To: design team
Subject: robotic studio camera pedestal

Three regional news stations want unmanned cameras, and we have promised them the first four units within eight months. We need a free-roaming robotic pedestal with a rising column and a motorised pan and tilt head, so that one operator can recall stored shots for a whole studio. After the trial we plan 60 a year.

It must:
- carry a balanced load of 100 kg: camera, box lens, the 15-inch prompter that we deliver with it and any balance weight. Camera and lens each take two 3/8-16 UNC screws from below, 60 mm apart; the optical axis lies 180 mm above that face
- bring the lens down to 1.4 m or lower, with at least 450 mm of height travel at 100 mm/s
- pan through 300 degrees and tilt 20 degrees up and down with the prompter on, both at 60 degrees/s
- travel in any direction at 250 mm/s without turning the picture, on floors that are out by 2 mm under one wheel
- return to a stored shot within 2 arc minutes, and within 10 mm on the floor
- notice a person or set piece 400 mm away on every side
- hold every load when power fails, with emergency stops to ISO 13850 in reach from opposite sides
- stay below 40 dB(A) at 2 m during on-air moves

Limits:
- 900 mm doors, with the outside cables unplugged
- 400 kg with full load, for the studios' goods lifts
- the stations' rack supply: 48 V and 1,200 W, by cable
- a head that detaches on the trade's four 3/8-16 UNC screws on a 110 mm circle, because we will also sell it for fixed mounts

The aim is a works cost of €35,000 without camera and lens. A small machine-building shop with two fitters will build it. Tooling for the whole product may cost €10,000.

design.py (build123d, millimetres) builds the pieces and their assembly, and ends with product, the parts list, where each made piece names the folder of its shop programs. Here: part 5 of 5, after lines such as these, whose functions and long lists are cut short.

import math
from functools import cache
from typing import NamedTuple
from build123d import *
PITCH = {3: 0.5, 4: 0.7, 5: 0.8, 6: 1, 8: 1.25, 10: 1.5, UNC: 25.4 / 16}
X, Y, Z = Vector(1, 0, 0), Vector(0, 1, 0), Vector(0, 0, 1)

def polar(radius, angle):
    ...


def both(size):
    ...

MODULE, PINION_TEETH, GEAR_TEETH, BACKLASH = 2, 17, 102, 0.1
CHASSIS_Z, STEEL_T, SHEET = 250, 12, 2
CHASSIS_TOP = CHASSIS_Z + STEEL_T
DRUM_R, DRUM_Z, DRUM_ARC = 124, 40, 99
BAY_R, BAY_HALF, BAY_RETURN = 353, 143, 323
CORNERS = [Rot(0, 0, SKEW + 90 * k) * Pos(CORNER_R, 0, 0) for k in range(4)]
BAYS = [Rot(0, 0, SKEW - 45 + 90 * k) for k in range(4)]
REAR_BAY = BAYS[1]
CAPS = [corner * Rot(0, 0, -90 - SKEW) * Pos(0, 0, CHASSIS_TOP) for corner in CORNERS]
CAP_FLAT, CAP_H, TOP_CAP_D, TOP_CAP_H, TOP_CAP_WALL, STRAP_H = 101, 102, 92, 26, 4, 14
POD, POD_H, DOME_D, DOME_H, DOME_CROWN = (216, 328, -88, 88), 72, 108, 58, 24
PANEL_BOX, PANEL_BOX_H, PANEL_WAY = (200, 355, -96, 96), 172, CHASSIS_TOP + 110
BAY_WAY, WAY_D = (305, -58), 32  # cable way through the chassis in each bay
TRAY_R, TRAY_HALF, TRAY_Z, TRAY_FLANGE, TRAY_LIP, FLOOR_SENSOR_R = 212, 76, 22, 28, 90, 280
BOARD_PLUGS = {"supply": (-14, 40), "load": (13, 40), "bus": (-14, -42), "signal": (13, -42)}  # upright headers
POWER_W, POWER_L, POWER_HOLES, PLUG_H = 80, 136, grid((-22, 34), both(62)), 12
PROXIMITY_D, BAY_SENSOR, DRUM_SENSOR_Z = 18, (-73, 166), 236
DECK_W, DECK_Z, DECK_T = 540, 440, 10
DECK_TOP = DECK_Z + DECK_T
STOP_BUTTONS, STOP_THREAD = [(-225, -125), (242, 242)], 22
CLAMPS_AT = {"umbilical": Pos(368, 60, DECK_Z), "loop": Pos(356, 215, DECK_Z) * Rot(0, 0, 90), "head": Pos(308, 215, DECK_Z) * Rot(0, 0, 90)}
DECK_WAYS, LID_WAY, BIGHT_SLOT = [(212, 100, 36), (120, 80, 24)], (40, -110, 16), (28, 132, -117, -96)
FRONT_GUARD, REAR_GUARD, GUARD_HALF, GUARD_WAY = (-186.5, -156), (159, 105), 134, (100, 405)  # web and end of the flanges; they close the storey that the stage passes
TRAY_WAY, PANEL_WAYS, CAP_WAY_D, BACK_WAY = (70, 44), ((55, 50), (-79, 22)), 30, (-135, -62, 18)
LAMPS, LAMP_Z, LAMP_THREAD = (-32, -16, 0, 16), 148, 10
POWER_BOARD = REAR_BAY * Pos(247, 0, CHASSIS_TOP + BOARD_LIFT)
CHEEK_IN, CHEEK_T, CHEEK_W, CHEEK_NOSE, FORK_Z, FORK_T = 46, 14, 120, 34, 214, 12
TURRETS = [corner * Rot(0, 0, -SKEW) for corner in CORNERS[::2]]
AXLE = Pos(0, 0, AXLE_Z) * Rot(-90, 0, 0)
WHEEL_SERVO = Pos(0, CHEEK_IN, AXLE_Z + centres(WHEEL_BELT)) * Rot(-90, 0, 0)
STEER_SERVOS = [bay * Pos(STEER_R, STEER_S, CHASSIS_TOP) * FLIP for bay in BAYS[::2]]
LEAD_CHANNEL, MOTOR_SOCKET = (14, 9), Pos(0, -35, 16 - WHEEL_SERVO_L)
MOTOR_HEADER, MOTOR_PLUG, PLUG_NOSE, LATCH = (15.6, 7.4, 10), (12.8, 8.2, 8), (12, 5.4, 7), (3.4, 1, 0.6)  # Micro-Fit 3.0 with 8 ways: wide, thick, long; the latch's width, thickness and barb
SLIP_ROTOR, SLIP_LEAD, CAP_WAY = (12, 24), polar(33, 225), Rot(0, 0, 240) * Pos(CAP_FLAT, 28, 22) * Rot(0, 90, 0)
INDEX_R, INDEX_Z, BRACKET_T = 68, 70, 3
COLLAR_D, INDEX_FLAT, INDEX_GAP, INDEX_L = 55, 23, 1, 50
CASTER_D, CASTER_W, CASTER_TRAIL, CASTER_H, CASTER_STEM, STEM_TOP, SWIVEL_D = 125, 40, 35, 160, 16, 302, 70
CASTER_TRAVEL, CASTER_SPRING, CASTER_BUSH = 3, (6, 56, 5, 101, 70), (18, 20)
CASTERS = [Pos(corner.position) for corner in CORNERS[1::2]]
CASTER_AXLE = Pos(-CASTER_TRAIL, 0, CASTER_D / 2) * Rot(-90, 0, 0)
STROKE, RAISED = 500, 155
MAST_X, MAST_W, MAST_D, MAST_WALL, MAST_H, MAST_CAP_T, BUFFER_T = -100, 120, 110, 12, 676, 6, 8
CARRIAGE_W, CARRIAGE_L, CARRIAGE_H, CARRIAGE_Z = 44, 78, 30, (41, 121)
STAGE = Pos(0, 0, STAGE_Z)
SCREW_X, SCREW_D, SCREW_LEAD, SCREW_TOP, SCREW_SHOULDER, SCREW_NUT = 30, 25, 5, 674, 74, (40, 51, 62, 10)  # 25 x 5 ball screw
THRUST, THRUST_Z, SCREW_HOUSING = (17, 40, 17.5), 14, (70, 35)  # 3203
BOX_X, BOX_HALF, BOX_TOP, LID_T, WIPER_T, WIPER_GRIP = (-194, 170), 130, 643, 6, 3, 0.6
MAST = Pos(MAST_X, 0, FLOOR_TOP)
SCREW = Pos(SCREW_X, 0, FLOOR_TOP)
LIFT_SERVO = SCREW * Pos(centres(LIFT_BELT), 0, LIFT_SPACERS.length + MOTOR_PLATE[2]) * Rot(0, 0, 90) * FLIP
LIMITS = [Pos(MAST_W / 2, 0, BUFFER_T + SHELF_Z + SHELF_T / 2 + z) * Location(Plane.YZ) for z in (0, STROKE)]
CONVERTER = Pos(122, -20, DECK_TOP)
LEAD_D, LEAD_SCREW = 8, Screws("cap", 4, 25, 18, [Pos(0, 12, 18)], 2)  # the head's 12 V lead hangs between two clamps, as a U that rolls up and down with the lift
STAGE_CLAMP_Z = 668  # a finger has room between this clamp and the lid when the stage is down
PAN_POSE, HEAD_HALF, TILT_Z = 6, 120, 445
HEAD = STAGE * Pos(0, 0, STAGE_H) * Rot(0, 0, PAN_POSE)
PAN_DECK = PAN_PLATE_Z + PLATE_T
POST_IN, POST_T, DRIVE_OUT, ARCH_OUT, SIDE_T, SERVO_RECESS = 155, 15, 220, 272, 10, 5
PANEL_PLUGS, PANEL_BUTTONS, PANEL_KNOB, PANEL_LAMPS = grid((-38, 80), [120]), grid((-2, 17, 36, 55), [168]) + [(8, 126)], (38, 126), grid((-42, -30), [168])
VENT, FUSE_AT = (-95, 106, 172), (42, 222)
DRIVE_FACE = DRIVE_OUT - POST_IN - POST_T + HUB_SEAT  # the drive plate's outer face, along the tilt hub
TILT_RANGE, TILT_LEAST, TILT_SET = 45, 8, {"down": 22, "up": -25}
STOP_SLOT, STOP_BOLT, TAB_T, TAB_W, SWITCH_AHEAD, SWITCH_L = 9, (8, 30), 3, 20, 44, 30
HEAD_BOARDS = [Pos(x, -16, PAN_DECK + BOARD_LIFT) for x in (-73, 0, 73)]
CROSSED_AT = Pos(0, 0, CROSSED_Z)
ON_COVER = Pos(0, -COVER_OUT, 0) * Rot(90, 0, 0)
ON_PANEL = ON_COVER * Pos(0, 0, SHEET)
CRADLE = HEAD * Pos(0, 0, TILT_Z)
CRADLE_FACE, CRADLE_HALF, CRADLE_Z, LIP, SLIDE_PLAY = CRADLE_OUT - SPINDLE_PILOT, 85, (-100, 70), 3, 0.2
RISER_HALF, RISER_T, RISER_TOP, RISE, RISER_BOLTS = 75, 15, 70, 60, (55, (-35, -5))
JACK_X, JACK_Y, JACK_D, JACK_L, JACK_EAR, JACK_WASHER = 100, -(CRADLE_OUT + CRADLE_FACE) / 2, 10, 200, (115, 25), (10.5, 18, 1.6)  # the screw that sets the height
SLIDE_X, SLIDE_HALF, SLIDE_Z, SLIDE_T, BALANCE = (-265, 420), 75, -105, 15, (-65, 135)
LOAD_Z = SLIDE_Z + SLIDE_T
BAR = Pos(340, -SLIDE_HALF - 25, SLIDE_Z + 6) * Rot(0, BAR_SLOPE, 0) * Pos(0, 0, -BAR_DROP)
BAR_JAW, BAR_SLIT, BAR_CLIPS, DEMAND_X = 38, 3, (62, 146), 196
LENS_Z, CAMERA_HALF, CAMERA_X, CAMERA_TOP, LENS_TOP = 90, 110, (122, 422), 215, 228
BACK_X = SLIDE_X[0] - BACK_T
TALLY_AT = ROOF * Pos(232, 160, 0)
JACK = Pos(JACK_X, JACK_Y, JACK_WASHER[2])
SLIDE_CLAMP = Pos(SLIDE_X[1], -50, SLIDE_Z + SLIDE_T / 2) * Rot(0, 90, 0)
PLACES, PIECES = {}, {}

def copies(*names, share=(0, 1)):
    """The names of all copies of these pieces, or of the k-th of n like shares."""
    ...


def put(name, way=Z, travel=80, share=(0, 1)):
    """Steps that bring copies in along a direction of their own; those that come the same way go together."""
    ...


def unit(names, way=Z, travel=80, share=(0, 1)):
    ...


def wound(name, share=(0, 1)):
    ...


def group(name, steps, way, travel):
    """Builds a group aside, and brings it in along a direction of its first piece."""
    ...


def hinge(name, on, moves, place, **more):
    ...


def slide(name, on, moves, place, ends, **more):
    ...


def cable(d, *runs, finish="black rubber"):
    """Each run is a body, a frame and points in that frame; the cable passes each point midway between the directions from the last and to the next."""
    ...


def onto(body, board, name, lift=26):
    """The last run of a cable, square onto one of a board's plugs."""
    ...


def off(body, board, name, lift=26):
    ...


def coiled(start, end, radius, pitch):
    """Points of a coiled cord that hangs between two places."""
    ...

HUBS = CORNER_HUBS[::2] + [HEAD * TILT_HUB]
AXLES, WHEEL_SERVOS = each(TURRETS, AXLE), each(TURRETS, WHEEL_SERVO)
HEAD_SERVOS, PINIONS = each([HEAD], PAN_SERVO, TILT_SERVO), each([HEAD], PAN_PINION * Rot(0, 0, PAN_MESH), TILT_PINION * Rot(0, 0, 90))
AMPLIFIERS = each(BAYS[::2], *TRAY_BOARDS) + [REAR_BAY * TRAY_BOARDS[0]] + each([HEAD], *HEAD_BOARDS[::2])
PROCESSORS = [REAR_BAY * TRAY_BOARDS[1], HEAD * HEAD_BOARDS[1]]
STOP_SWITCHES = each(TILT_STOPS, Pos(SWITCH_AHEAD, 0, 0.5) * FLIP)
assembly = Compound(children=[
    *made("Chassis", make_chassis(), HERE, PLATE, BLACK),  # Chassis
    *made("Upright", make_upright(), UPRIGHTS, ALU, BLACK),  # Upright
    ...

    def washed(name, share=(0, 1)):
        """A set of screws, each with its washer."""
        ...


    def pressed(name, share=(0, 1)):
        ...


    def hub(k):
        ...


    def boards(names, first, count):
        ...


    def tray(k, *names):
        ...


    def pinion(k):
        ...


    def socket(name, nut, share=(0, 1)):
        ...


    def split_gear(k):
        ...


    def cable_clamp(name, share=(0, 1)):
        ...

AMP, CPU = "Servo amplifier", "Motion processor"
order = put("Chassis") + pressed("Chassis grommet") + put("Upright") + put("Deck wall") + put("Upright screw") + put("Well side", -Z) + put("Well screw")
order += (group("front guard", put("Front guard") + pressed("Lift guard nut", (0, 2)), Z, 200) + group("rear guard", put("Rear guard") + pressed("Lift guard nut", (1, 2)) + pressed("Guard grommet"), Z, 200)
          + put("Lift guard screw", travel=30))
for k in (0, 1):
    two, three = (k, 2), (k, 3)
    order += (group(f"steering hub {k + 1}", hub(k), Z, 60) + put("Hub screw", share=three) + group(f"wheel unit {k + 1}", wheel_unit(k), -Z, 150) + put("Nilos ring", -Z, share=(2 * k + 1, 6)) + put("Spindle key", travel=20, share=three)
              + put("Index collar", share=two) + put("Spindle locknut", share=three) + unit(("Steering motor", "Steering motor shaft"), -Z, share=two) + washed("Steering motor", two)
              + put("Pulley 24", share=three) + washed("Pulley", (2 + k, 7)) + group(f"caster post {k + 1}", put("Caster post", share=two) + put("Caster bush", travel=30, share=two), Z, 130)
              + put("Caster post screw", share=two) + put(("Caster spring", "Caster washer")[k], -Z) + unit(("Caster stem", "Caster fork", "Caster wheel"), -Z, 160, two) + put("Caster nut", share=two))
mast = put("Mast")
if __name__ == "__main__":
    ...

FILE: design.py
    for k in (0, 1):
        [rail_screws] = put("Rail screw", share=(k, 2))
        covered = rail_screws["put"][3:5]
        mast += unit(("Rail", "Carriage"), share=(k, 2)) + [{**rail_screws, "put": [copy for copy in rail_screws["put"] if copy not in covered]},
                                                            {**rail_screws, "put": covered, "aside": {copy: [0, 0, 200] for copy in copies("Carriage", share=(k, 2))}}]
    mast += put("Limit switch") + put("Limit screw")
    spindle = (unit(("Ball screw", "Ball nut")) + put("Nut shelf", Z, 420) + put("Ball nut screw") + put("Screw key", travel=20) + put("Screw pulley", -Z) + put("Screw housing", -Z)
               + unit(("Thrust bearing inner", "Thrust bearing outer"), -Z) + put("Screw locknut") + put("Thrust ring", -Z))
    lift_motor = put("Motor plate", share=(0, 2)) + unit(("Lift motor", "Lift motor shaft"), -Z) + put("Motor plate screw", share=(0, 2)) + put("Pulley 24", share=(2, 3)) + washed("Pulley", (4, 7))
    # The stage is closed 5 above its top stop, where the struts stand at their full length; the screw then draws it down, and the mast cap with its buffers goes in last
    column = (put("Floor plate") + put("Buffer", share=(0, 2)) + group("mast", mast, Z, 40) + group("lift screw", spindle, X, 200) + put("Mast screw") + put("Housing screw") + put("Column dowel", travel=30)
              + unit(("Strut cylinder", "Strut rod"), Z, 360, (0, 2)) + unit(("Strut cylinder", "Strut rod"), Z, 360, (1, 2)) + put("Strut bridge") + put("Strut nut")
              + put("Near stage side", -Y) + put("Far stage side", Y) + put("Carriage screw") + put("Shelf screw") + put("Strut bridge screw") + put("Stage spare screw") + put("Stage front", -X) + put("Stage rear", X) + put("Stage end screw")
              + group("mast cap", put("Mast cap") + put("Buffer", -Z, share=(1, 2)), Z, 220) + put("Mast cap screw")
              + put("Lift motor spacer") + group("lift motor", lift_motor, -Z, 40) + washed("Lift spacer") + wound("Lift belt"))
    order += group("column", column, -Z, 900) + put("Floor screw")
    order += tray(0, (AMP, (0, 7)), (AMP, (1, 7))) + tray(1, (AMP, (4, 7)), (CPU, (0, 2))) + tray(2, (AMP, (2, 7)), (AMP, (3, 7))) + tray(3) + put("Tray screw") + wound("Steering belt", (0, 2)) + wound("Steering belt", (1, 2))
    order += (group("panel back", put("Panel back") + pressed("Contactor nut") + pressed("Panel back grommet") + pressed("Stop lead grommet"), Z, 200) + put("Panel back screw") + put("Board spacer", share=(0, 4)) + boards([("Power board", (0, 1))], 6, 1)
              + put("Contactor") + put("Contactor screw") + put("Dump resistor") + put("Dump resistor screw") + put("Panel box spacer") + put("Pod spacer") + put("Cap spacer"))
    for k in (0, 1):
        order += group(f"index {k + 1}", put("Index bracket", share=(k, 2)) + put("Index switch", share=(k, 2)) + put("Index nut", share=(k, 2)), Z, 100) + put("Index screw", share=(k, 2))
        order += group(f"pod {k + 1}", put("Motor pod", share=(k, 2)) + put("Motor dome", share=(k, 2)) + put("Dome screw", share=(k, 2)), X, 140)
    for k in range(4):
        fittings = [] if k % 2 else pressed("Slip ring nut", (k // 2, 2)) + pressed("Cap grommet", (k // 2, 2))
        order += group(f"wheel cap {k + 1}", put("Wheel cap", share=(k, 4)) + pressed("Top cap nut", (k, 4)) + fittings, Z, 120)
    order += put("Pod screw") + put("Cap screw") + put("Rotor sleeve") + unit(("Slip ring", "Slip ring rotor"), share=(0, 2)) + unit(("Slip ring", "Slip ring rotor"), share=(1, 2))
    order += put("Slip ring screw") + put("Top cap sleeve") + put("Top cap") + put("Cap strap") + put("Top cap screw")
    junction = put("Junction box") + socket("Umbilical socket", "Umbilical nut") + socket("Loop socket", "Loop nut") + put("Head socket", share=(0, 2)) + pressed("Head socket nut", (0, 3))
    deck = put("Deck") + pressed("Umbilical grommet") + pressed("Deck grommet") + socket("Stop button", "Stop button nut") + put("Converter") + put("Converter screw")
    deck += put("Box side") + put("Box foot screw") + put("Bonding screw") + put("Bonding nut", travel=20) + put("Lead clamp", travel=20, share=(0, 2)) + put("Lead clamp screw", travel=40, share=(0, 2)) + put("Cable bracket", -Z) + put("Cable bracket screw")

    order += (group("deck", deck, Z, 520) + put("Deck screw") + put("Box end", Z, 460) + put("Box end screw") + group("box lid", put("Box lid") + put("Wiper", -Z) + put("Lid grommet"), Z, 290) + put("Box lid screw")
              + put("Lead clamp", share=(1, 2)) + put("Lead clamp screw", share=(1, 2))
              + put("Junction spacer") + group("junction", junction, Z, 90) + put("Junction screw")
              + group("panel box", put("Panel box") + pressed("Hook arm nut") + pressed("Spare nut", (8, 9)) + socket("Status lamp", "Status lamp nut"), X, 150) + put("Panel box screw"))
    for k in range(4):
        order += group(f"drum {k + 1}", put("Drum", share=(k, 4)) + pressed("Drum nut", (k, 4)), -Z, 270)
    order += put("Drum screw") + put("Cable guard", -Z, 100) + put("Guard screw")
    for k in range(4):
        order += group(f"bay cover {k + 1}", put("Bay cover", share=(k, 4)) + pressed("Spare nut", (2 * k, 9)) + pressed("Spare nut", (2 * k + 1, 9)), X, 80)
    order += put("Bay screw") + put("Lip screw") + put("Spare screw") + put("Proximity sensor", travel=30) + put("Hook arm") + put("Hook arm screw") + put("Cable hook") + washed("Hook")
    drive_plate = (put("Drive plate") + pinion(1) + unit(("Head motor", "Head motor shaft"), -Z, share=(1, 2)) + washed("Tilt motor") + put("Pulley 18", share=(1, 2)) + washed("Pulley", (6, 7)) + wound("Tilt belt")
                   + put("Tilt stop") + put("Stop buffer") + put("Stop tab", -Z) + put("Stop bolt") + put("Tilt switch") + put("Tilt switch nut"))
    post = (put("Post plate") + group("tilt hub", hub(2), Z, 60) + put("Hub screw", share=(2, 3)) + group("tilt spindle", put("Spindle", share=(2, 3)) + put("Nilos ring", Z, 120, (4, 6)), -Z, 130)
            + put("Cradle", Y) + put("Cradle dowel") + put("Cradle screw") + group("tilt drive", drive_plate, -Y, 90) + put("Nilos ring", -Z, share=(5, 6)) + put("Spindle key", travel=20, share=(2, 3))
            + group("tilt gear", put("Gear hub") + split_gear(1) + put("Striker", -Z) + put("Striker screw"), Z, 60) + put("Spindle locknut", share=(2, 3)) + put("Magnet holder") + put("Magnet", share=(1, 2))
            + put("Bridge spacer") + put("Sensor bridge") + put("Bridge spacer screw") + put("Angle sensor", share=(1, 2)) + put("Sensor screw", share=(1, 2)))
    pan_motor = put("Motor plate", share=(1, 2)) + unit(("Head motor", "Head motor shaft"), -Z, share=(0, 2)) + put("Motor plate screw", share=(1, 2)) + put("Pulley 18", share=(0, 2)) + washed("Pulley", (5, 7))
    panel = (put("Lower cover") + pressed("Panel screw nut") + put("Name plate") + socket("Fuse drawer", "Fuse drawer nut") + put("Connector panel") + put("Panel screw") + put("Head socket", share=(1, 2)) + put("Lens socket")
             + pressed("Head socket nut", (1, 3)) + pressed("Head socket nut", (2, 3)) + put("Panel button") + put("Panel lamp") + put("Panel knob") + put("Panel nut", travel=20))
    pan_plate = put("Pan plate") + pinion(0) + unit(("Pan bearing inner", "Pan bearing outer"), -Z) + put("Outer ring screw")
    head = (put("Pan ring") + put("Magnet", share=(0, 2)) + split_gear(0) + group("pan plate", pan_plate, Z, 80) + put("Inner ring screw") + put("Angle sensor", share=(0, 2)) + put("Sensor screw", share=(0, 2))
            + put("Pan motor spacer") + group("pan motor", pan_motor, -Z, 60) + washed("Pan spacer") + wound("Pan belt")
            + [step for k in (1, 2, 3) for step in put("Board spacer", share=(k, 4))] + boards([(AMP, (5, 7)), (AMP, (6, 7)), (CPU, (1, 2))], 7, 3) + put("Pan lid spacer") + put("Pan lid") + put("Pan lid screw")
            + group("post", post, Z, 200) + put("Post foot screw") + put("Rear post side", X) + put("Front post side", -X) + put("Post side screw")
            + put("Pan floor spacer") + put("Pan floor", -Z) + put("Pan floor screw") + put("Pan skirt", Y, 300) + put("Skirt screw")
            + group("arch", put("Arch") + put("Arch face", -Y), Z, 160) + put("Arch screw")
            + put("Upper cover", -Y) + put("Upper cover screw") + group("lower cover", panel, -Y, 100) + put("Lower cover screw")
            + put("Stage top", -Z) + put("Head bolt"))
    order += group("head", head, Z, 120) + put("Stage top screw")
    carrier = (put("Platform") + put("Riser", -Y) + put("Platform screw") + put("Glide strip") + put("Slide") + put("Slide bolt") + put("Slide lever") + put("Balance weight", -Z) + put("Weight screw") + put("Trim stud")
               + put("Bar clamp", -Y) + put("Bar clamp screw") + put("Rear bar", X, 80) + put("Bar lever"))
    order += (group("carrier", carrier, Y, 150) + put("Riser screw") + put("Riser lock screw") + put("Height screw washer") + pressed("Height screw nut") + put("Height screw", travel=210)
              + put("Cable clip", X, 200, (0, 2)) + put("Cable clip", X, 120, (1, 2)) + put("Zoom demand", X, 100) + put("Bar plug")
              + unit(("Lens", "Zoom ring", "Focus group"), Y, 300) + put("Lens screw") + unit(("Camera", "Camera handle", "Camera top unit", "Viewfinder", "Viewfinder hood"), Z, 330) + put("Camera screw")
              + put("Prompter back", -X) + put("Prompter back screw") + put("Cloth screw", travel=30) + pressed("Prompter grommet")
              + group("shroud", put("Shroud") + pressed("Tally nut"), Z, 320) + put("Shroud screw") + group("glass", put("Prompter glass") + put("Glass channel", -Y) + put("Glass rail", -Y), -Z, 300) + put("Hood", Z, 520) + put("Hood screw") + unit(("Tally lamp", "Tally lens")) + put("Tally screw")
              + put("Monitor frame", -X, 330) + put("Monitor frame screw") + put("Monitor", -Z, 130) + put("Monitor screw") + put("Monitor case screw", travel=20)
              + put("Umbilical plug") + put("Loop plug") + put("Head plug") + put("Lens plug") + cable_clamp("Umbilical clamp") + cable_clamp("Loop clamp", (0, 2)) + cable_clamp("Loop clamp", (1, 2)) + cable_clamp("Head lead clamp"))

    bodies, joints, couples, drives, joins = {"frame": ["Chassis-1"]}, [], [], [], []

    def belt_drive(joint, on, servo, shaft_copy, small, number, large, belt):
        """The motor's shaft and pulley: a body that follows a joint through a belt."""
        bodies[f"{joint} motor"] = [shaft_copy, small, f"Pulley screw-{number}", f"Pulley washer-{number}"]
        joints.append(hinge(f"{joint} motor", on, f"{joint} motor", servo))
        couples.append({"follows": f"{joint} motor", "drive": joint, "between": [small, large], "belt": belt})

    bodies["right stem"] = ["Caster stem-1", "Caster nut-1"]
    joints.append(slide("caster spring", "frame", "right stem", CASTERS[0] * Pos(0, 0, CASTER_H + CASTER_SPRING[4]), both(CASTER_TRAVEL)))
    for k, (side, idler) in enumerate((("near", "right"), ("far", "left"))):
        two, three, n = (k, 2), (k, 3), k + 1
        fork, wheel, steer = f"{side} fork", f"{side} wheel", f"{side} steering"
        bodies[fork] = (copies("Fork top", "Fork screw", "Steering pulley", "Motor cheek", "Plain cheek", "Cheek screw", "Cheek dowel", "Steering dowel", "Axle bearing outer", "Wheel motor", "Wheel motor plug", "Wheel motor screw", "Wheel motor washer", "Wheel belt", "Index collar", "Slip ring rotor", "Rotor sleeve", share=two)
                        + copies("Spindle", "Spindle key", "Spindle locknut", "Taper cone", "Nilos ring", share=three))
        bodies[wheel] = copies("Axle", "Axle sleeve", "Axle bearing inner", "Wheel hub", "Tyre", "Wheel key", "Axle key", "Axle pulley", "Axle screw", "Axle washer", share=two)
        bodies[f"{idler} caster"], bodies[f"{idler} caster wheel"] = [f"Caster fork-{n}"], [f"Caster wheel-{n}"]
        joints += [hinge(steer, "frame", fork, HUBS[k], range=[-180, 180]), hinge(wheel, fork, wheel, Pos(TURRETS[k].position) * AXLE),
                   hinge(f"{idler} swivel", ("right stem", "frame")[k], f"{idler} caster", CASTERS[k] * Pos(0, 0, CASTER_H - 10)), hinge(f"{idler} caster wheel", f"{idler} caster", f"{idler} caster wheel", CASTERS[k] * CASTER_AXLE)]
        belt_drive(wheel, fork, WHEEL_SERVOS[k], f"Wheel motor shaft-{n}", f"Pulley 32-{n}", n, f"Axle pulley-{n}", f"Wheel belt-{n}")
        belt_drive(steer, "frame", STEER_SERVOS[k], f"Steering motor shaft-{n}", f"Pulley 24-{n}", n + 2, f"Steering pulley-{n}", f"Steering belt-{n}")
        drives += [{"joint": wheel, "by": [f"Wheel motor-{n}", f"Wheel motor shaft-{n}"], "rated": 12, "peak": 20, "speed": 240, "brake": True},
                   {"joint": steer, "by": [f"Steering motor-{n}", f"Steering motor shaft-{n}"], "rated": 15, "peak": 28, "speed": 90, "brake": False}]
        joins += [[f"Tyre-{n}", f"Wheel hub-{n}", "glue"], [f"Rotor sleeve-{n}", f"Spindle-{n}", "press"], [f"Slip ring rotor-{n}", f"Rotor sleeve-{n}", "press"], [f"Wheel motor plug-{n}", f"Wheel motor-{n}", "snap"]]

    SPLIT_GEAR = "Gear wheel", "Loose gear", "Gear spring", "Gear sleeve", "Gear screw", "Gear washer", "Magnet"
    bodies["lift screw"] = copies("Ball screw", "Thrust bearing inner", "Screw locknut", "Screw key", "Screw pulley")
    bodies["stage"] = (copies("Near stage side", "Far stage side", "Stage front", "Stage rear", "Stage end screw", "Nut shelf", "Shelf screw", "Stage top", "Stage top screw", "Head bolt", "Carriage", "Carriage screw",
                              "Ball nut", "Ball nut screw", "Strut cylinder", "Strut nut", "Strut bridge", "Strut bridge screw", "Stage spare screw", "Pan ring", "Pan bearing inner", "Inner ring screw")
                       + copies(*SPLIT_GEAR, share=(0, 2)) + copies("Lead clamp", "Lead clamp screw", share=(1, 2)))
    bodies["head"] = (copies("Pan plate", "Pan bearing outer", "Outer ring screw", "Pinion bearing outer", "Retainer screw", "Retainer washer", "Head motor", "Pan belt", "Tilt belt", "Pan motor spacer", "Pan spacer screw", "Pan spacer washer",
                             "Tilt motor screw", "Tilt motor washer", "Angle sensor", "Sensor screw", "Sensor bridge", "Bridge spacer", "Bridge spacer screw", "Panel screw nut", "Post plate", "Drive plate", "Post foot screw", "Rear post side", "Front post side", "Post side screw", "Pan skirt", "Skirt screw", "Pan lid",
                             "Pan lid spacer", "Pan lid screw", "Pan floor", "Pan floor spacer", "Pan floor screw", "Arch", "Arch face", "Arch screw", "Lower cover", "Lower cover screw", "Upper cover",
                             "Upper cover screw", "Name plate", "Connector panel", "Panel screw", "Panel button", "Panel lamp", "Panel knob", "Panel nut", "Fuse drawer", "Fuse drawer nut")
                      + copies("Hub", "Hub screw", "Taper cup", share=(2, 3)) + copies("Motor plate", "Motor plate screw", CPU, share=(1, 2)) + copies(AMP)[5:] + copies("Board spacer")[4:] + copies("Board screw")[28:]
                      + copies("Head socket", "Head plug", share=(1, 2)) + copies("Lens socket", "Lens plug") + copies("Head socket nut")[1:])
    bodies["cradle"] = (copies("Cradle", "Cradle screw", "Riser screw", "Riser lock screw", "Height screw washer", "Cradle dowel", "Gear hub", "Striker", "Striker screw", "Magnet holder")
                        + copies("Spindle", "Spindle key", "Spindle locknut", "Taper cone", "Nilos ring", share=(2, 3)) + copies(*SPLIT_GEAR, share=(1, 2)))
    bodies["height screw"] = copies("Height screw", "Height screw nut")
    bodies["platform"] = copies("Riser", "Platform", "Platform screw", "Glide strip", "Slide bolt", "Slide lever")
    bodies["load"] = copies("Slide", "Balance weight", "Weight screw", "Bar clamp", "Bar clamp screw", "Bar lever", "Rear bar", "Bar plug", "Cable clip", "Zoom demand", "Camera", "Camera handle", "Camera top unit", "Viewfinder",
                            "Camera screw", "Lens", "Lens screw", "Prompter back", "Prompter back screw", "Monitor frame", "Monitor frame screw", "Monitor", "Monitor screw", "Shroud", "Shroud screw", "Hood", "Glass rail",
                            "Glass channel", "Hood screw", "Prompter glass", "Tally lamp", "Tally screw", "Tally nut", "Prompter grommet",
                            "Tally lens", "Viewfinder hood", "Trim stud", "Cloth screw", "Monitor case screw") + copies("Loop clamp", "Loop clamp screw", "Loop clamp washer", share=(1, 2))
    bodies["zoom ring"], bodies["focus group"] = ["Zoom ring-1"], ["Focus group-1"]
    joints += [slide("lift", "frame", "stage", STAGE * Pos(MAST_X, 0, sum(CARRIAGE_Z) / 2), (-RAISED, STROKE - RAISED)), hinge("lift screw", "frame", "lift screw", SCREW * Pos(0, 0, THRUST_Z)),
               hinge("pan", "stage", "head", HEAD * CROSSED_AT, range=[-179.5, 179.5]),
               # The head's own range, with both stops set back; with this prompter they stand as TILT_SET has them
               hinge("tilt", "head", "cradle", HUBS[2], range=list(both(TILT_RANGE)), after={f"{name} stop": math.copysign(TILT_RANGE, tilt) - tilt for name, tilt in TILT_SET.items()}),
               slide("height balance", "cradle", "platform", CRADLE * Pos(0, -CRADLE_FACE, 0), both(RISE), holds_by=["Riser lock screw-1", "Riser-1"]),
               hinge("height screw", "cradle", "height screw", CRADLE * JACK, range=list(both(360 * RISE / PITCH[JACK_D])), holds_by=["Height screw-1", "Platform-1"]),  # its thread locks itself
               slide("length balance", "platform", "load", CRADLE * Pos(0, 0, SLIDE_Z) * Rot(0, 90, 0), BALANCE, holds_by=["Slide bolt-1", "Slide-1"]),
               hinge("zoom", "load", "zoom ring", PLACES["Zoom ring"][0], range=[-50, 50]), hinge("focus", "load", "focus group", PLACES["Focus group"][0], range=[-70, 70])]
    for k, (name, tilt) in enumerate(TILT_SET.items()):
        bodies[f"{name} stop"] = copies("Tilt stop", "Stop buffer", "Stop tab", "Stop bolt", "Tilt switch", "Tilt switch nut", share=(k, 2))
        ends = sorted(math.copysign(end, tilt) - tilt for end in (TILT_LEAST, TILT_RANGE))
        joints.append(hinge(f"{name} stop", "head", f"{name} stop", HUBS[2] * Pos(0, 0, DRIVE_FACE), range=ends, holds_by=[f"Tilt stop-{k + 1}", "Drive plate-1"]))
        joins.append([f"Stop buffer-{k + 1}", f"Tilt stop-{k + 1}", "glue"])
    couples.append({"follows": "height balance", "drive": "height screw", "ratio": -PITCH[JACK_D] / 360, "between": ["Platform-1", "Height screw-1"]})
    couples.append({"follows": "lift screw", "drive": "lift", "ratio": -360 / SCREW_LEAD, "between": ["Ball screw-1", "Ball nut-1"], "unit": True})
    belt_drive("lift screw", "frame", LIFT_SERVO, "Lift motor shaft-1", "Pulley 24-3", 5, "Screw pulley-1", "Lift belt-1")
    drives.append({"joint": "lift", "by": ["Lift motor-1", "Lift motor shaft-1"], "rated": 2340, "peak": 4000, "speed": 150, "brake": True})  # 1.27 N m through belt and screw at 88%; the struts add 1200 N
    for k, axis in enumerate(("pan", "tilt")):
        n, name = k + 1, f"{axis} pinion"
        bodies[name] = copies("Pinion", "Pinion bearing inner", "Pinion key", "Pinion pulley", "Pinion screw", "Pinion washer", share=(k, 2))
        joints.append(hinge(name, "head", name, PINIONS[k]))
        couples.append({"follows": name, "drive": axis, "ratio": GEAR_TEETH / PINION_TEETH, "between": [f"Pinion-{n}", f"Gear wheel-{n}"]})
        belt_drive(name, "head", HEAD_SERVOS[k], f"Head motor shaft-{n}", f"Pulley 18-{n}", n + 5, f"Pinion pulley-{n}", f"{axis.title()} belt-1")
        drives.append({"joint": axis, "by": [f"Head motor-{n}", f"Head motor shaft-{n}"], "rated": 45, "peak": 70, "speed": 90, "brake": True})
    drives += [{"joint": axis, "by": ["Lens-1", ring], "rated": 0.5, "peak": 1, "speed": 140, "brake": False} for axis, ring in (("zoom", "Zoom ring-1"), ("focus", "Focus group-1"))]

    joins += [[copy, "Floor plate-1" if k < 2 else "Mast cap-1", "glue"] for k, copy in enumerate(copies("Buffer"))]
    joins += [[ring, f"{seat}-{k + 1}", "press"] for name, seat in (("Taper cup", "Hub"), ("Taper cone", "Spindle")) for k in range(3) for ring in copies(name, share=(k, 3))]  # transition fits that the locknut clamps
    for kind, fittings in (("press", (("Drum nut", "Drum", (1, 2, 3, 4)), ("Lip nut", "Tray", (1, 2, 3, 4)), ("Board standoff", "Tray", (1, 2, 3)), ("Top cap nut", "Wheel cap", (1, 2, 3, 4)), ("Slip ring nut", "Wheel cap", (1, 3)),
                                      ("Hook arm nut", "Panel box", [1]), ("Panel screw nut", "Lower cover", [1]), ("Tally nut", "Shroud", [1]), ("Tray nut", "Tray", (1, 2, 3, 4)), ("Contactor nut", "Panel back", [1]),
                                      ("Caster bush", "Caster post", (1, 2)), ("Steering dowel", "Spindle", (1, 2)), ("Cradle dowel", "Spindle", [3]))),
                           ("snap", (("Umbilical grommet", "Deck", [1]), ("Deck grommet", "Deck", [1]), ("Chassis grommet", "Chassis", [1]), ("Tray grommet", "Tray", (1, 2, 3)), ("Cap grommet", "Wheel cap", (1, 3)),
                                     ("Panel back grommet", "Panel back", [1]), ("Stop lead grommet", "Panel back", [1]), ("Guard grommet", "Rear guard", [1]), ("Prompter grommet", "Prompter back", [1])))):
        joins += [[copy, f"{wall}-{n}", kind] for name, wall, numbers in fittings for k, n in enumerate(numbers) for copy in copies(name, share=(k, len(numbers)))]
    for name, kind, seats in (("Lift guard nut", "press", ["Front guard-1"] * 4 + ["Rear guard-1"] * 4), ("Spare nut", "press", sorted(copies("Bay cover") * 2) + ["Panel box-1"]), ("Column dowel", "press", ["Mast-1"] * 2 + ["Screw housing-1"] * 2),
                              ("Cheek dowel", "press", [f"{side} cheek-{n}" for n in (1, 2) for side in ("Plain", "Motor") * 2]), ("Proximity sensor", "snap", copies("Bay cover", "Drum"))):
        joins += [[copy, seat, kind] for copy, seat in zip(copies(name), seats)]
    joins += [[copy, "Rear bar-1", "clamp"] for copy in copies("Bar clamp", "Cable clip", "Zoom demand")]
    joins += [["Wiper-1", "Box lid-1", "glue"], ["Magnet-1", "Pan ring-1", "glue"], ["Magnet-2", "Magnet holder-1", "glue"], ["Magnet holder-1", "Spindle-3", "glue"], ["Name plate-1", "Lower cover-1", "glue"], ["Lid grommet-1", "Box lid-1", "press"],
              ["Bar plug-1", "Rear bar-1", "press"],
              ["Arch face-1", "Arch-1", "weld"]]  # TIG seam, ground flush

    # Supply rails, all from the rack unit, which stands elsewhere and is reached by the umbilical:
    #   48 V 25 A   umbilical socket and 30 A fuse on the power board; all axes at their rated torque and speed take 20 A, the converter 3 A
    #   48 V drives behind two contactors in series, with a fuse and a lead for each: lift (15 A; it takes 10 A, 17 A peak), near bay and far bay (10 A; wheel 4 A, steering 3 A) and head (10 A; 4 A an axis)
    #   48 V logic  2 A, ahead of the contactors, in the same leads: controller, encoder and switches of every amplifier, so a stop loses no position
    #   12 V 12 A   converter, ahead of the contactors, with a fuse and a lead for each: camera loop (10 A; lens, monitor and tally lamp), processor 1 and processor 2 (2 A)
    # Stop: two channels, each through one contact of both buttons. One holds contactor 1 and returns through the watchdog of processor 1. The other returns through that of processor 2 and holds
    #   a relay that charges the drive rail through 33 ohm; contactor 2 closes once the rail is at 43 V. Processor 1 reads both mirror contacts, and restarts only when they are shut and the operator resets
    # Braking: above 54 V a chopper on the drive rail, which feeds itself from that rail, switches in the dump resistor
    # Motors: each has one hybrid lead (armature, brake, encoder) to its own amplifier; brakes close when their rail drops.
    #   wheel motors: amplifiers 1 and 3, through the slip rings; steering motors and index switches: amplifiers 2 and 4
    #   lift motor and limit switches: amplifier 5; tilt motor and tilt switches: amplifier 6; pan motor: amplifier 7, which keeps within its range by the absolute sensor
    #   Steering is homed on both ends of the index collar's flat, and takes the middle
    # Floor sensors: amplifiers 1 and 3, and processor 1. Proximity sensors: processor 1, by one lead round the base with a core for each side; they halt travel toward that side.
    #   Those that face the umbilical or the camera loop are set to switch short of them: rear bay 120, far bay and near drum 200, near bay 350
    # Both processors take RS-422 from the umbilical and lead an RS-485 bus; processor 2 reads the angle sensors and the panel, and drives zoom and focus.
    O, SLEEVE, COIL = Location(), "#17171a plastic", (7, 16)  # the coiled lead's radius and pitch

    def into_panel_box(side, up):
        return "frame", REAR_BAY, (188, PANEL_WAYS[0][0] + side, PANEL_WAY + up + 4), (214, PANEL_WAYS[0][0] + side, PANEL_WAY + up)

    def out_of_guard(side, up):
        return "frame", O, (146, GUARD_WAY[0] + side, GUARD_WAY[1] + up), (170, GUARD_WAY[0] + side, GUARD_WAY[1] + up)

    def down_to_rear_bay(out, side):
        return "frame", REAR_BAY, (BAY_WAY[0] + out, BAY_WAY[1] + side, 290), (BAY_WAY[0] + out, BAY_WAY[1] + side, 232)

    loop = [(380, 245, 865), (380, 535, 645), (400, 760, 440), (380, 850, 305), (355, 790, 235), (335, 600, 260), (350, 365, 365)]  # it reaches round the column with lift, pan, tilt and balance all at their ends
    cables = [
        cable(40, ("frame", O, (318, 62, 480), (338, 61, 475)), ("frame", CLAMPS_AT["umbilical"], (-12, 0, 29), (12, 0, 29)), ("frame", O, (425, 25, 450), (448, -70, 390), (450, -125, 290), (465, -155, 165), (525, -165, 60), (630, -165, 20), (750, -215, 20), (830, -320, 20), (820, -430, 20),
                   (730, -510, 20), (590, -550, 20), (435, -555, 20), (190, -555, 20), (10, -625, 20), (-110, -780, 20), (-115, -960, 20), (-5, -1065, 20), (175, -1050, 20), (375, -945, 20), (525, -790, 20),
                   (690, -635, 20), (950, -515, 20), (1140, -480, 20), (1250, -600, 20), (1220, -790, 20), (1035, -935, 20), (750, -1040, 20), (445, -1095, 20), (225, -1205, 20), (115, -1355, 20),
                   (135, -1490, 20), (250, -1595, 20), (410, -1610, 20)), finish=SLEEVE),  # umbilical, in its non-skid braid
        cable(24, ("load", CRADLE, (438, -50, -78)), ("load", CRADLE * SLIDE_CLAMP, (-12, 0, 18), (12, 0, 18)), ("load", CRADLE, (435, -46, -160), (406, -8, -290)), ("frame", O, *loop, (356, 262, 442)),
              ("frame", CLAMPS_AT["loop"], (12, 0, 18), (-12, 0, 18)), ("frame", O, (352, 160, 464), (330, 129, 476), (298, 122, 480)), finish=SLEEVE),  # camera loop
        cable(11, ("head", HEAD * ON_PANEL, (*PANEL_PLUGS[0], 46), (-34, 104, 82)), ("head", HEAD, (25, -475, 30), (90, -455, -50), (160, -410, -103), (220, -350, -114), (295, -260, -77), (350, -150, 10), (378, -55, 105), (386, -5, 90)),
              ("frame", O, *[(x - 19, y, z) for x, y, z in loop], (316, 262, 438)), ("frame", CLAMPS_AT["head"], (12, 0, 13), (-12, 0, 13)), ("frame", O, (309, 182, 464), (302, 168, 476), (288, 165, 480))),  # head lead
        cable(LEAD_D, ("head", HEAD * ON_PANEL, (*PANEL_PLUGS[1], 46), (80, 108, 90)), ("head", HEAD, (95, -530, 40), (105, -555, -60), (95, -490, -135), (60, -350, -150), (30, -230, -120)),
              ("stage", STAGE, (42, -165, STAGE_CLAMP_Z + 10), (40, -134, STAGE_CLAMP_Z + 34), (*LID_WAY[:2], STAGE_CLAMP_Z + 8), (*LID_WAY[:2], STAGE_CLAMP_Z - 8)), ("frame", O, (*LID_WAY[:2], BOX_TOP + 10), (*LID_WAY[:2], 520), (*LID_WAY[:2], 410), (52, -109, 382), (80, -107, 370), (108, -105, 382),
               (120, -104, 410), (120, -104, 600), (120, -90, 622), (120, -60, 620), (120, 45, 540), (118, 80, 490), (DECK_WAYS[1][0] - 3, DECK_WAYS[1][1] + 3, DECK_Z), (124, 94, 412)), out_of_guard(5, -4), ("frame", O, (196, 80, 398), (190, 20, 392)),
              into_panel_box(10, 12), ("frame", REAR_BAY, (232, 50, 350)), onto("frame", POWER_BOARD, "head logic")),  # the head's 12 V and watchdog; it is slack for pan above the stage's clamp, and for the lift below it
        cable(5, ("load", CRADLE, (135, -92, LOAD_Z), (136, -100, -165)), ("head", HEAD, (150, -130, 205), (184, -220, 68), (194, -300, -42), (180, -372, -92), (130, -432, -70), (84, -452, -15), (72, -455, 70)),
              ("head", HEAD * ON_PANEL, (74, 112, 66), (75, 118, 46))),  # lens lead
        cable(4, ("load", CRADLE, (96, 84, LOAD_Z + 12), (104, 84, -93), (124, 84, -98), (142, 84, LOAD_Z))),  # from the camera on to the lens, which feeds monitor and tally lamp
        cable(2, ("load", CRADLE * BAR, (DEMAND_X - 36, 12, 36), (DEMAND_X - 62, 24, 10), (BAR_CLIPS[1] - 4, 26, -30)),
              ("frame", O, *coiled((482, -25, 1150), (470, 5, 897), *COIL), *coiled((470, 5, 897), (420, 75, 681), *COIL), *coiled((420, 75, 681), (345, 140, 510), *COIL), (310, 158, 492), (288, 161, 484))),  # coiled lead of the zoom demand
        cable(4, ("load", CRADLE, (506, -80, 28), (535, -82, 12), (562, -88, -35), (555, -95, -68), (540, -100, -85)), finish="red rubber"),  # zoom demand to camera
        cable(5, ("load", CRADLE * TALLY_AT, (0, 24, 14), (-8, 40, 10)), ("load", CRADLE, (-462, -210, 280), (-440, -210, 250), (-374, -210, 160), (-307, -208, 93), (-262, -207, 60), (-228, -180, 48), (-196, -140, 45), (-192, -CAMERA_HALF, 45))),  # tally lamp
        cable(3, ("load", CRADLE, (131, -25, 353), (110, -35, 352), (75, -45, 322), (38, -45, 285), (60, -45, 272), (126, -45, 268))),  # viewfinder lead
        cable(8, ("load", CRADLE, (BACK_X - 25, BACK_WAY[0], -93), (BACK_X - 20, BACK_WAY[0], -72), (BACK_X + 5, *BACK_WAY[:2]), (-235, -128, -60), (-200, -CAMERA_HALF, -58))),  # monitor
        cable(14, ("frame", O, (228, 62, 480), (208, 72, 478), (206, 94, 465), (*DECK_WAYS[0][:2], DECK_Z), (208, 70, 410), (196, 20, 392)), into_panel_box(0, 0), ("frame", REAR_BAY, (254, 58, 355)), onto("frame", POWER_BOARD, "inlet", 30)),
        cable(6, ("frame", O, (228, 165, 480), (208, 160, 478), (204, 125, 472), (207, 107, DECK_Z), (200, 80, 410), (186, 20, 384)), into_panel_box(15, -4), ("frame", REAR_BAY, (275, 52, 352), (284, 10, 340)), onto("frame", POWER_BOARD, "head drives")),
        cable(7, ("frame", CONVERTER, (0, 55, 20), (3, 80, 24)), ("frame", O, (DECK_WAYS[1][0] + 4, DECK_WAYS[1][1] - 3, DECK_Z + 6), (130, 86, 420)), out_of_guard(-5, 3), ("frame", O, (188, 80, 412), (186, 10, 405)),
              into_panel_box(-2, 15), ("frame", REAR_BAY, (238, 56, 365)), onto("frame", POWER_BOARD, "converter", 36)),  # converter, in and out
        cable(4, ("frame", O, (*STOP_BUTTONS[1], DECK_TOP - 42), (238, 228, 396), (222, 170, 410), (222, 60, 420), (205, 5, 398)), into_panel_box(-14, 8), ("frame", REAR_BAY, (226, 36, 335)), onto("frame", POWER_BOARD, "rear stop", 20)),
        cable(4, ("frame", O, (*STOP_BUTTONS[0], DECK_TOP - 42), (-214, -140, 396), (-185, -160, 412), (-80, -165, 420), (60, -162, 415), (120, -158, 385)),
              ("frame", REAR_BAY, (190, PANEL_WAYS[1][0], PANEL_WAY), (210, PANEL_WAYS[1][0], PANEL_WAY), (218, -68, 335), (214, -10, 318)), onto("frame", POWER_BOARD, "front stop", 18)),
        cable(8, off("frame", POWER_BOARD, "contactors"), ("frame", REAR_BAY, (278, 18, 345), (278, 12, 368), (258, 10, 372))),  # to contactor 1, and back from contactor 2
        cable(8, ("frame", REAR_BAY, (258, 10, 395), (276, 2, 395), (276, -24, 395), (258, -32, 395))),
        cable(4, off("frame", POWER_BOARD, "coils", 16), ("frame", REAR_BAY, (226, 8, 325), (230, 10, 351))),  # coils and mirror contacts
        cable(4, ("frame", REAR_BAY, (240, 4, 351), (240, -2, 338), (240, -22, 338), (240, -28, 351))),
        cable(4, off("frame", POWER_BOARD, "dump", 14), ("frame", REAR_BAY, (280, -58, 322), (306, -32, 305), (308, -20, 274), (308, -3, 270))),
        cable(7, off("frame", POWER_BOARD, "lift", 30), ("frame", REAR_BAY, (296, -20, 335)), down_to_rear_bay(4, 8), ("frame", REAR_BAY, (296, -52, 208)), onto("frame", AMPLIFIERS[4], "supply")),
        cable(4, off("frame", POWER_BOARD, "base logic", 20), ("frame", REAR_BAY, (262, -20, 322), (300, -62, 325)), down_to_rear_bay(8, -6), ("frame", REAR_BAY, (298, -20, 205)), onto("frame", PROCESSORS[0], "supply")),  # 12 V, watchdog and mirror contacts
        cable(2, off("frame", PROCESSORS[0], "supply", 14), ("frame", REAR_BAY, (258, 42, 160)), onto("frame", PROCESSORS[0], "signal", 14)),
        cable(4, off("frame", PROCESSORS[0], "bus", 16), ("frame", REAR_BAY, (262, -14, 112)), onto("frame", AMPLIFIERS[4], "bus", 16)),
        cable(7, off("frame", AMPLIFIERS[4], "load"), ("frame", REAR_BAY, (284, -14, 160), (274, -6, 105), (245, -4, 78), (TRAY_R, -4, 76)), ("frame", O, (178, -66, 95), (172, -30, 160), (170, -8, 205), (154, 0, 228))),  # lift motor
        cable(6, ("frame", O, (228, 122, 486), (206, 114, 494), (204, 82, 497), (228, 68, 490))),  # video and intercom, from the camera loop to the umbilical
        cable(3, ("frame", O, (228, 165, 484), (202, 156, 498), (196, 120, 502), (196, 74, 502), (228, 58, 492))),  # data of the head
        cable(6, ("frame", O, (228, 122, 475), (216, 118, 470), (217, 109, DECK_Z + 2), (216, 76, 404), (202, 22, 384)), into_panel_box(-10, -12), ("frame", REAR_BAY, (222, 36, 330)), onto("frame", POWER_BOARD, "camera", 18)),  # 12 V of camera, lens and prompter
        cable(3, ("frame", O, (228, 62, 470), (221, 80, 468), (221, 96, DECK_Z + 2), (219, 70, 398), (204, 24, 376)), into_panel_box(6, -15), ("frame", REAR_BAY, (250, 72, 345), (304, 40, 340), (314, -40, 322)), down_to_rear_bay(10, 0),
              ("frame", REAR_BAY, (302, -10, 215)), onto("frame", PROCESSORS[0], "supply", 20)),  # data of the base
        cable(3, ("frame", O, (-178, -113, BOX_TOP - 22), (-184, -108, 612), (-185, -90, 610), (-185, -70, 610), (-185, 70, 610), (-185, 90, 610), (-180, 105, 609), (-165, 108, 608), (-145, 108, 608), (50, 108, 608), (72, 108, 606), (92, 102, 585), (108, 84, 520), (114, 74, DECK_Z + 2), (122, 84, 414)), out_of_guard(-4, -7),
              ("frame", O, (196, 100, 418), (203, 99, DECK_Z + 2), (202, 78, 464), (228, 55, 472)), finish="green plastic"),  # bonding wire, from the stud to the umbilical's screen
        cable(5, ("frame", REAR_BAY, (PANEL_BOX[1] - 18, LAMPS[2], CHASSIS_TOP + LAMP_Z), (298, 0, 398), (292, -6, 350), (255, 4, 328)), onto("frame", POWER_BOARD, "lamps", 18)),  # harness of the status lamps
    ]
    for a, b in zip(LAMPS, LAMPS[1:]):
        cables.append(cable(2, ("frame", REAR_BAY * Pos(PANEL_BOX[1] - 18, 0, CHASSIS_TOP + LAMP_Z), (0, a, 0), (-12, a + 2, 0), (-12, b - 2, 0), (0, b, 0))))
    for limit, y in zip(LIMITS, (22, 27)):
        z = (MAST * limit).position.Z
        cables.append(cable(3, ("frame", O, (-36, 17, z), (-35, y + 3, z - 14), (-35, y + 4, z - 40), (-35, y + 4, 100), (-35, y + 4, 70), (-22, 40, 42), (30, y / 2 + 30, 38), (73, y + 6, 42), (120, y - 10, 44), (160, -30, 55)),
                            ("frame", REAR_BAY, (TRAY_R, y - 16, 64), (250, y - 30, 76)), onto("frame", AMPLIFIERS[4], "signal", 16)))
    for k, bay in enumerate(BAYS[::2]):
        wheel, steer, cap, fork = AMPLIFIERS[2 * k], AMPLIFIERS[2 * k + 1], CAPS[2 * k], ("near fork", "far fork")[k]
        round_the_well = ([(165, -105, 68), (120, -140, 66), (0, -145, 66), (-55, -160, 68)], [(178, -50, 66), (176, 40, 64), (168, 110, 64), (125, 150, 66), (80, 168, 68)])[k]
        from_rear = [down_to_rear_bay(-7, 10 * k - 6), ("frame", REAR_BAY, (292, -50, 150), (272, -20, 95), (240, 14 * k - 9, 66), (TRAY_R, 14 * k - 9, 62 + 12 * k)), ("frame", O, *round_the_well), ("frame", bay, (TRAY_R, 0, 70), (250, -12, 76), (280, -40, 115), (284, -50, 165))]
        cables += [cable(7, off("frame", POWER_BOARD, ("near bay", "far bay")[k], 22), *from_rear, onto("frame", wheel, "supply")),  # drives and logic
                   cable(3, off("frame", (AMPLIFIERS[4], PROCESSORS[0])[k], "bus", 14), ("frame", REAR_BAY, (264, 55 * k - 40, 98), (240, 14 * k - 9, 73), (TRAY_R, 14 * k - 9, 68 + 12 * k)), ("frame", Pos(0, 0, 6), *round_the_well),
                         ("frame", bay, (TRAY_R, 0, 76), (246, -14, 82), (264, -40, 100)), onto("frame", wheel, "bus", 14)),  # bus
                   cable(6, off("frame", wheel, "supply", 20), ("frame", bay, (272, -14, 208)), onto("frame", steer, "supply", 20)),
                   cable(4, off("frame", wheel, "bus", 16), ("frame", bay, (262, -14, 112)), onto("frame", steer, "bus", 16)),
                   cable(6, off("frame", wheel, "load"), ("frame", bay, (294, -48, 218), (299, -57, 256), (288, -57, 298), (250, -54, 314), (228, -10, 308), (230, 45, 290), (238, POD[3], 284)),
                         ("frame", cap * CAP_WAY, (0, 0, 0), (-8, -8, -35)), ("frame", cap, (-28, -38, 58), (*SLIP_LEAD, 92), (*SLIP_LEAD, CAP_H))),  # to the slip ring
                   cable(6, (fork, TURRETS[k], (0, 0, CHASSIS_TOP + CAP_H - 24), (0, 0, 236), (0, -5, 222), (0, -18, FORK_Z + 4), (0, -60, FORK_Z + 4)), (fork, TURRETS[k] * WHEEL_SERVO * MOTOR_SOCKET, (0, 0, MOTOR_HEADER[2] + MOTOR_PLUG[2]))),  # from the slip ring to the wheel motor
                   cable(6, off("frame", steer, "load"), ("frame", bay, (296, 20, 198), (306, -35, 208), (309, -55, 250), (311, -52, 295), (314, -24, 312), (301, -10, 316))),  # steering motor
                   cable(3, ("frame", cap, (COLLAR_D / 2 + INDEX_GAP + INDEX_L, 0, INDEX_Z), (89, -10, INDEX_Z - 2), (72, -36, 60), (30, -52, 46), (-14, -68, 30)), ("frame", cap * CAP_WAY, (0, -6, -14), (0, -6, 2)),
                         ("frame", bay, (233, POD[3], 284), (224, 45, 284), (224, -15, 290), (250, -58, 296), (290, -64, 288), (303, -66, 256), (294, -44, 190), (285, 20, 130)), onto("frame", steer, "signal", 16))]
    for bay, board in zip(BAYS, (AMPLIFIERS[0], PROCESSORS[0], AMPLIFIERS[2])):
        side = 1 if board is PROCESSORS[0] else -1
        cables.append(cable(3, ("frame", bay, (FLOOR_SENSOR_R, 0, TRAY_Z + SHEET + 40), (FLOOR_SENSOR_R, 4 * side, 84)), onto("frame", board, "signal", 16)))
    for bay, corner, after in zip(BAYS, CORNERS, BAYS[1:] + BAYS[:1]):
        tail, under = (BAY_R + SHEET - 22, *BAY_SENSOR), CHASSIS_Z - 4
        cables += [cable(3, ("frame", bay, tail, (302, -80, 176), (318, -40, 215), (318, 70, 236), (306, 118, under)), ("frame", corner, *[(*polar(112, a), under) for a in (-95, -65, -35)], (98, -14, 242), (DRUM_R + SHEET - 22, 0, DRUM_SENSOR_Z))),
                   cable(3, ("frame", corner, (DRUM_R + SHEET - 22, 0, DRUM_SENSOR_Z), (98, 14, 242), *[(*polar(112, a), under) for a in (35, 65, 95)]), ("frame", after, (290, -106, under - 4), (296, -88, 190), tail))]
    cables[-1] = cable(3, ("frame", REAR_BAY, tail, (298, -66, 156), (284, 20, 128)), onto("frame", PROCESSORS[0], "signal", 20))  # the ring of proximity sensors stays open, and leads to the processor
    pan_amp, head_cpu, tilt_amp = [HEAD * board for board in (HEAD_BOARDS[2], HEAD_BOARDS[1], HEAD_BOARDS[0])]

    def through_post(x, z):
        return "head", HEAD, (x, -DRIVE_OUT - 6, PAN_DECK + z), (x, -POST_IN + 8, PAN_DECK + z)

    def from_panel(x, y, depth):
        return "head", HEAD * ON_PANEL, (x, y, -depth), (x, y, -depth - 12)

    cables += [
        cable(7, from_panel(*PANEL_PLUGS[0], 14), through_post(-40, 8), ("head", HEAD, (-60, -90, 142), (-80, -20, 158)), onto("head", tilt_amp, "supply", 20)),
        cable(4, from_panel(*PANEL_PLUGS[0], 14), ("head", HEAD * ON_COVER, (-26, 150, -36), (14, 205, -46), (*FUSE_AT, -38), (*FUSE_AT, -25))),  # through the inlet fuse and back
        cable(6, off("head", tilt_amp, "supply", 18), ("head", HEAD, (-60, 45, 162), (30, 45, 162)), onto("head", pan_amp, "supply", 18)),
        cable(4, from_panel(*PANEL_PLUGS[1], 14), ("head", HEAD, (40, -328, 118), (-12, -285, 112)), through_post(-24, 6), ("head", HEAD, (-20, -80, 150), (-16, 0, 156)), onto("head", head_cpu, "supply", 16)),
        cable(4, from_panel(*PANEL_KNOB, 14), ("head", HEAD, (0, -318, 124), (-16, -275, 120)), through_post(-24, 13), ("head", HEAD, (-14, -110, 140)), onto("head", head_cpu, "signal", 16)),  # panel harness
        cable(4, off("head", head_cpu, "bus", 16), ("head", HEAD, (-50, -64, 154)), onto("head", tilt_amp, "bus", 16)),
        cable(4, off("head", head_cpu, "bus", 18), ("head", HEAD, (22, -70, 160)), onto("head", pan_amp, "bus", 16)),
        cable(6, ("head", HEAD, (-55, -320, 206), (-56, -312, 160), (-54, -290, 126), (-54, -260, 114)), through_post(-54, 10), ("head", HEAD, (-54, -100, 132), (-56, -30, 160)), onto("head", tilt_amp, "load", 18)),  # tilt motor
        cable(6, ("head", HEAD, (25, -263, 185), (2, -262, 178), (-14, -255, 150)), through_post(-32, 22), ("head", HEAD, (-10, -100, 155), (50, -30, 164)), onto("head", pan_amp, "load", 18)),  # pan motor
        cable(3, ("head", HEAD, (0, -ARCH_OUT - 5, TILT_Z - 9), (0, -ARCH_OUT - 7, 400), (0, -ARCH_OUT - 5, 345), (-4, -266, 290), (-10, -250, 200), (-24, -245, 145)), through_post(-42, 24), ("head", HEAD, (-10, -100, 148), (8, -10, 156)), onto("head", head_cpu, "load", 14)),  # tilt sensor
        cable(3, from_panel(*PANEL_PLUGS[0], 14), through_post(-30, 4), ("head", HEAD, (-30, -80, 152), (-22, 0, 160)), onto("head", head_cpu, "supply", 18)),  # data
        cable(3, from_panel(*PANEL_PLUGS[1], 14), ("head", HEAD, (44, -330, 124), (-8, -288, 118)), through_post(-31, 12), ("head", HEAD, (-6, -90, 156), (14, -10, 160)), onto("head", head_cpu, "load", 18)),  # zoom and focus demands
        cable(3, ("head", HEAD, (0, 9, PAN_DECK + 4), (4, 32, PAN_DECK + 6), (12, 48, 122), (14, 42, 143)), ("head", head_cpu, (*BOARD_PLUGS["load"], PLUG_H + 12), (*BOARD_PLUGS["load"], PLUG_H))),  # pan sensor
    ]
    for name, switch, side in zip(TILT_SET, STOP_SWITCHES, (-1, 1)):  # each has a loop of slack for its setting
        cables.append(cable(3, (f"{name} stop", switch, (0, 0, SWITCH_L), (0, 0, SWITCH_L + 6)), ("head", HEAD, (side * 58, -180, 530), (side * 84, -182, 500), (side * 94, -182, 450), (side * 96, -182, 400), (side * 98, -176, 300), (side * 98, -174, 215), (side * 94, -174, 185), (side * 72, -174, 160), (-26 + side * 22, -174, 140),
                                                                                                (-46 + side * 3, -POST_IN - 10, PAN_DECK + 25), (-46 + side * 3, -POST_IN + 8, PAN_DECK + 25), (-56, -95, 150)), onto("head", tilt_amp, "signal", 16)))
    harness = [(x, y, -14) for x, y in PANEL_LAMPS] + [(x, y, -16) for x, y in PANEL_BUTTONS] + [(*PANEL_KNOB, -14)]
    cables += [cable(1.5, ("head", HEAD * ON_PANEL, a, (a[0] + 1, a[1], -24), (b[0] - 1, b[1], -24), b)) for a, b in zip(harness, harness[1:])]

    product = {
        "name": "Robotic studio camera pedestal",
        "yearly": 60,
        "pieces": PIECES,
        "bodies": bodies,
        "joins": joins,
        "joints": joints,
        "couples": couples,
        "drives": drives,
        "stops": [{"joint": "lift", "at": -RAISED, "between": ["Near stage side-1", "Buffer-1"]}, {"joint": "lift", "at": STROKE - RAISED, "between": ["Carriage-2", "Buffer-3"]},
                  {"joint": "height balance", "at": -RISE, "between": ["Riser-1", "Riser screw-2"]}, {"joint": "height balance", "at": RISE, "between": ["Riser-1", "Riser screw-1"]},
                  *[{"joint": "length balance", "at": end, "between": ["Slide-1", "Slide bolt-1"]} for end in BALANCE],
                  {"joint": "caster spring", "at": -CASTER_TRAVEL, "between": ["Caster nut-1", "Caster post-1"]}, {"joint": "caster spring", "at": CASTER_TRAVEL, "between": ["Caster stem-1", "Caster post-1"]},
                  {"joint": "tilt", "at": TILT_RANGE, "between": ["Striker-1", "Stop buffer-1"]}, {"joint": "tilt", "at": -TILT_RANGE, "between": ["Striker-1", "Stop buffer-2"]}],
        "springs": [{"copy": "Caster spring-1", "from": ["right stem", list((CASTERS[0] * Pos(0, 0, CASTER_H)).position)], "to": ["frame", list((CASTERS[0] * Pos(0, 0, CASTER_H + CASTER_SPRING[4])).position)]}],
        "rolls": {"along": [1, 0, 0], "wheels": [["near wheel", "Tyre-1"], ["far wheel", "Tyre-2"], ["right caster wheel", "Caster wheel-1"], ["left caster wheel", "Caster wheel-2"]]},
        "tools": [{"on": "Lens-1", "at": list(CRADLE.position), "payload_kg": 100}],
        "tolerances": {"together": [["Floor plate", "Mast"], ["Floor plate", "Screw housing"]]},  # screwed down with ball screw and rails parallel, then reamed through and pinned
        "cables": cables,
        "order": order,
        "show": [{"move": {"roll": 300, "lift": 260, "pan": 40, "zoom": 40}, "seconds": 2}, {"move": {"tilt": -15, "pan": -50, "focus": 50, "near steering": 90, "far steering": 90}, "seconds": 1.5},
                 {"move": {"tilt": 20, "lift": -120, "near steering": 0, "far steering": 0, "zoom": -40}, "seconds": 2}, {"move": {"roll": 0, "tilt": 0, "pan": 0, "lift": 0, "zoom": 0, "focus": 0}, "seconds": 1.5}],
        "spec": {"grams": 293000, "volts": 48, "watts": 1200},
    }
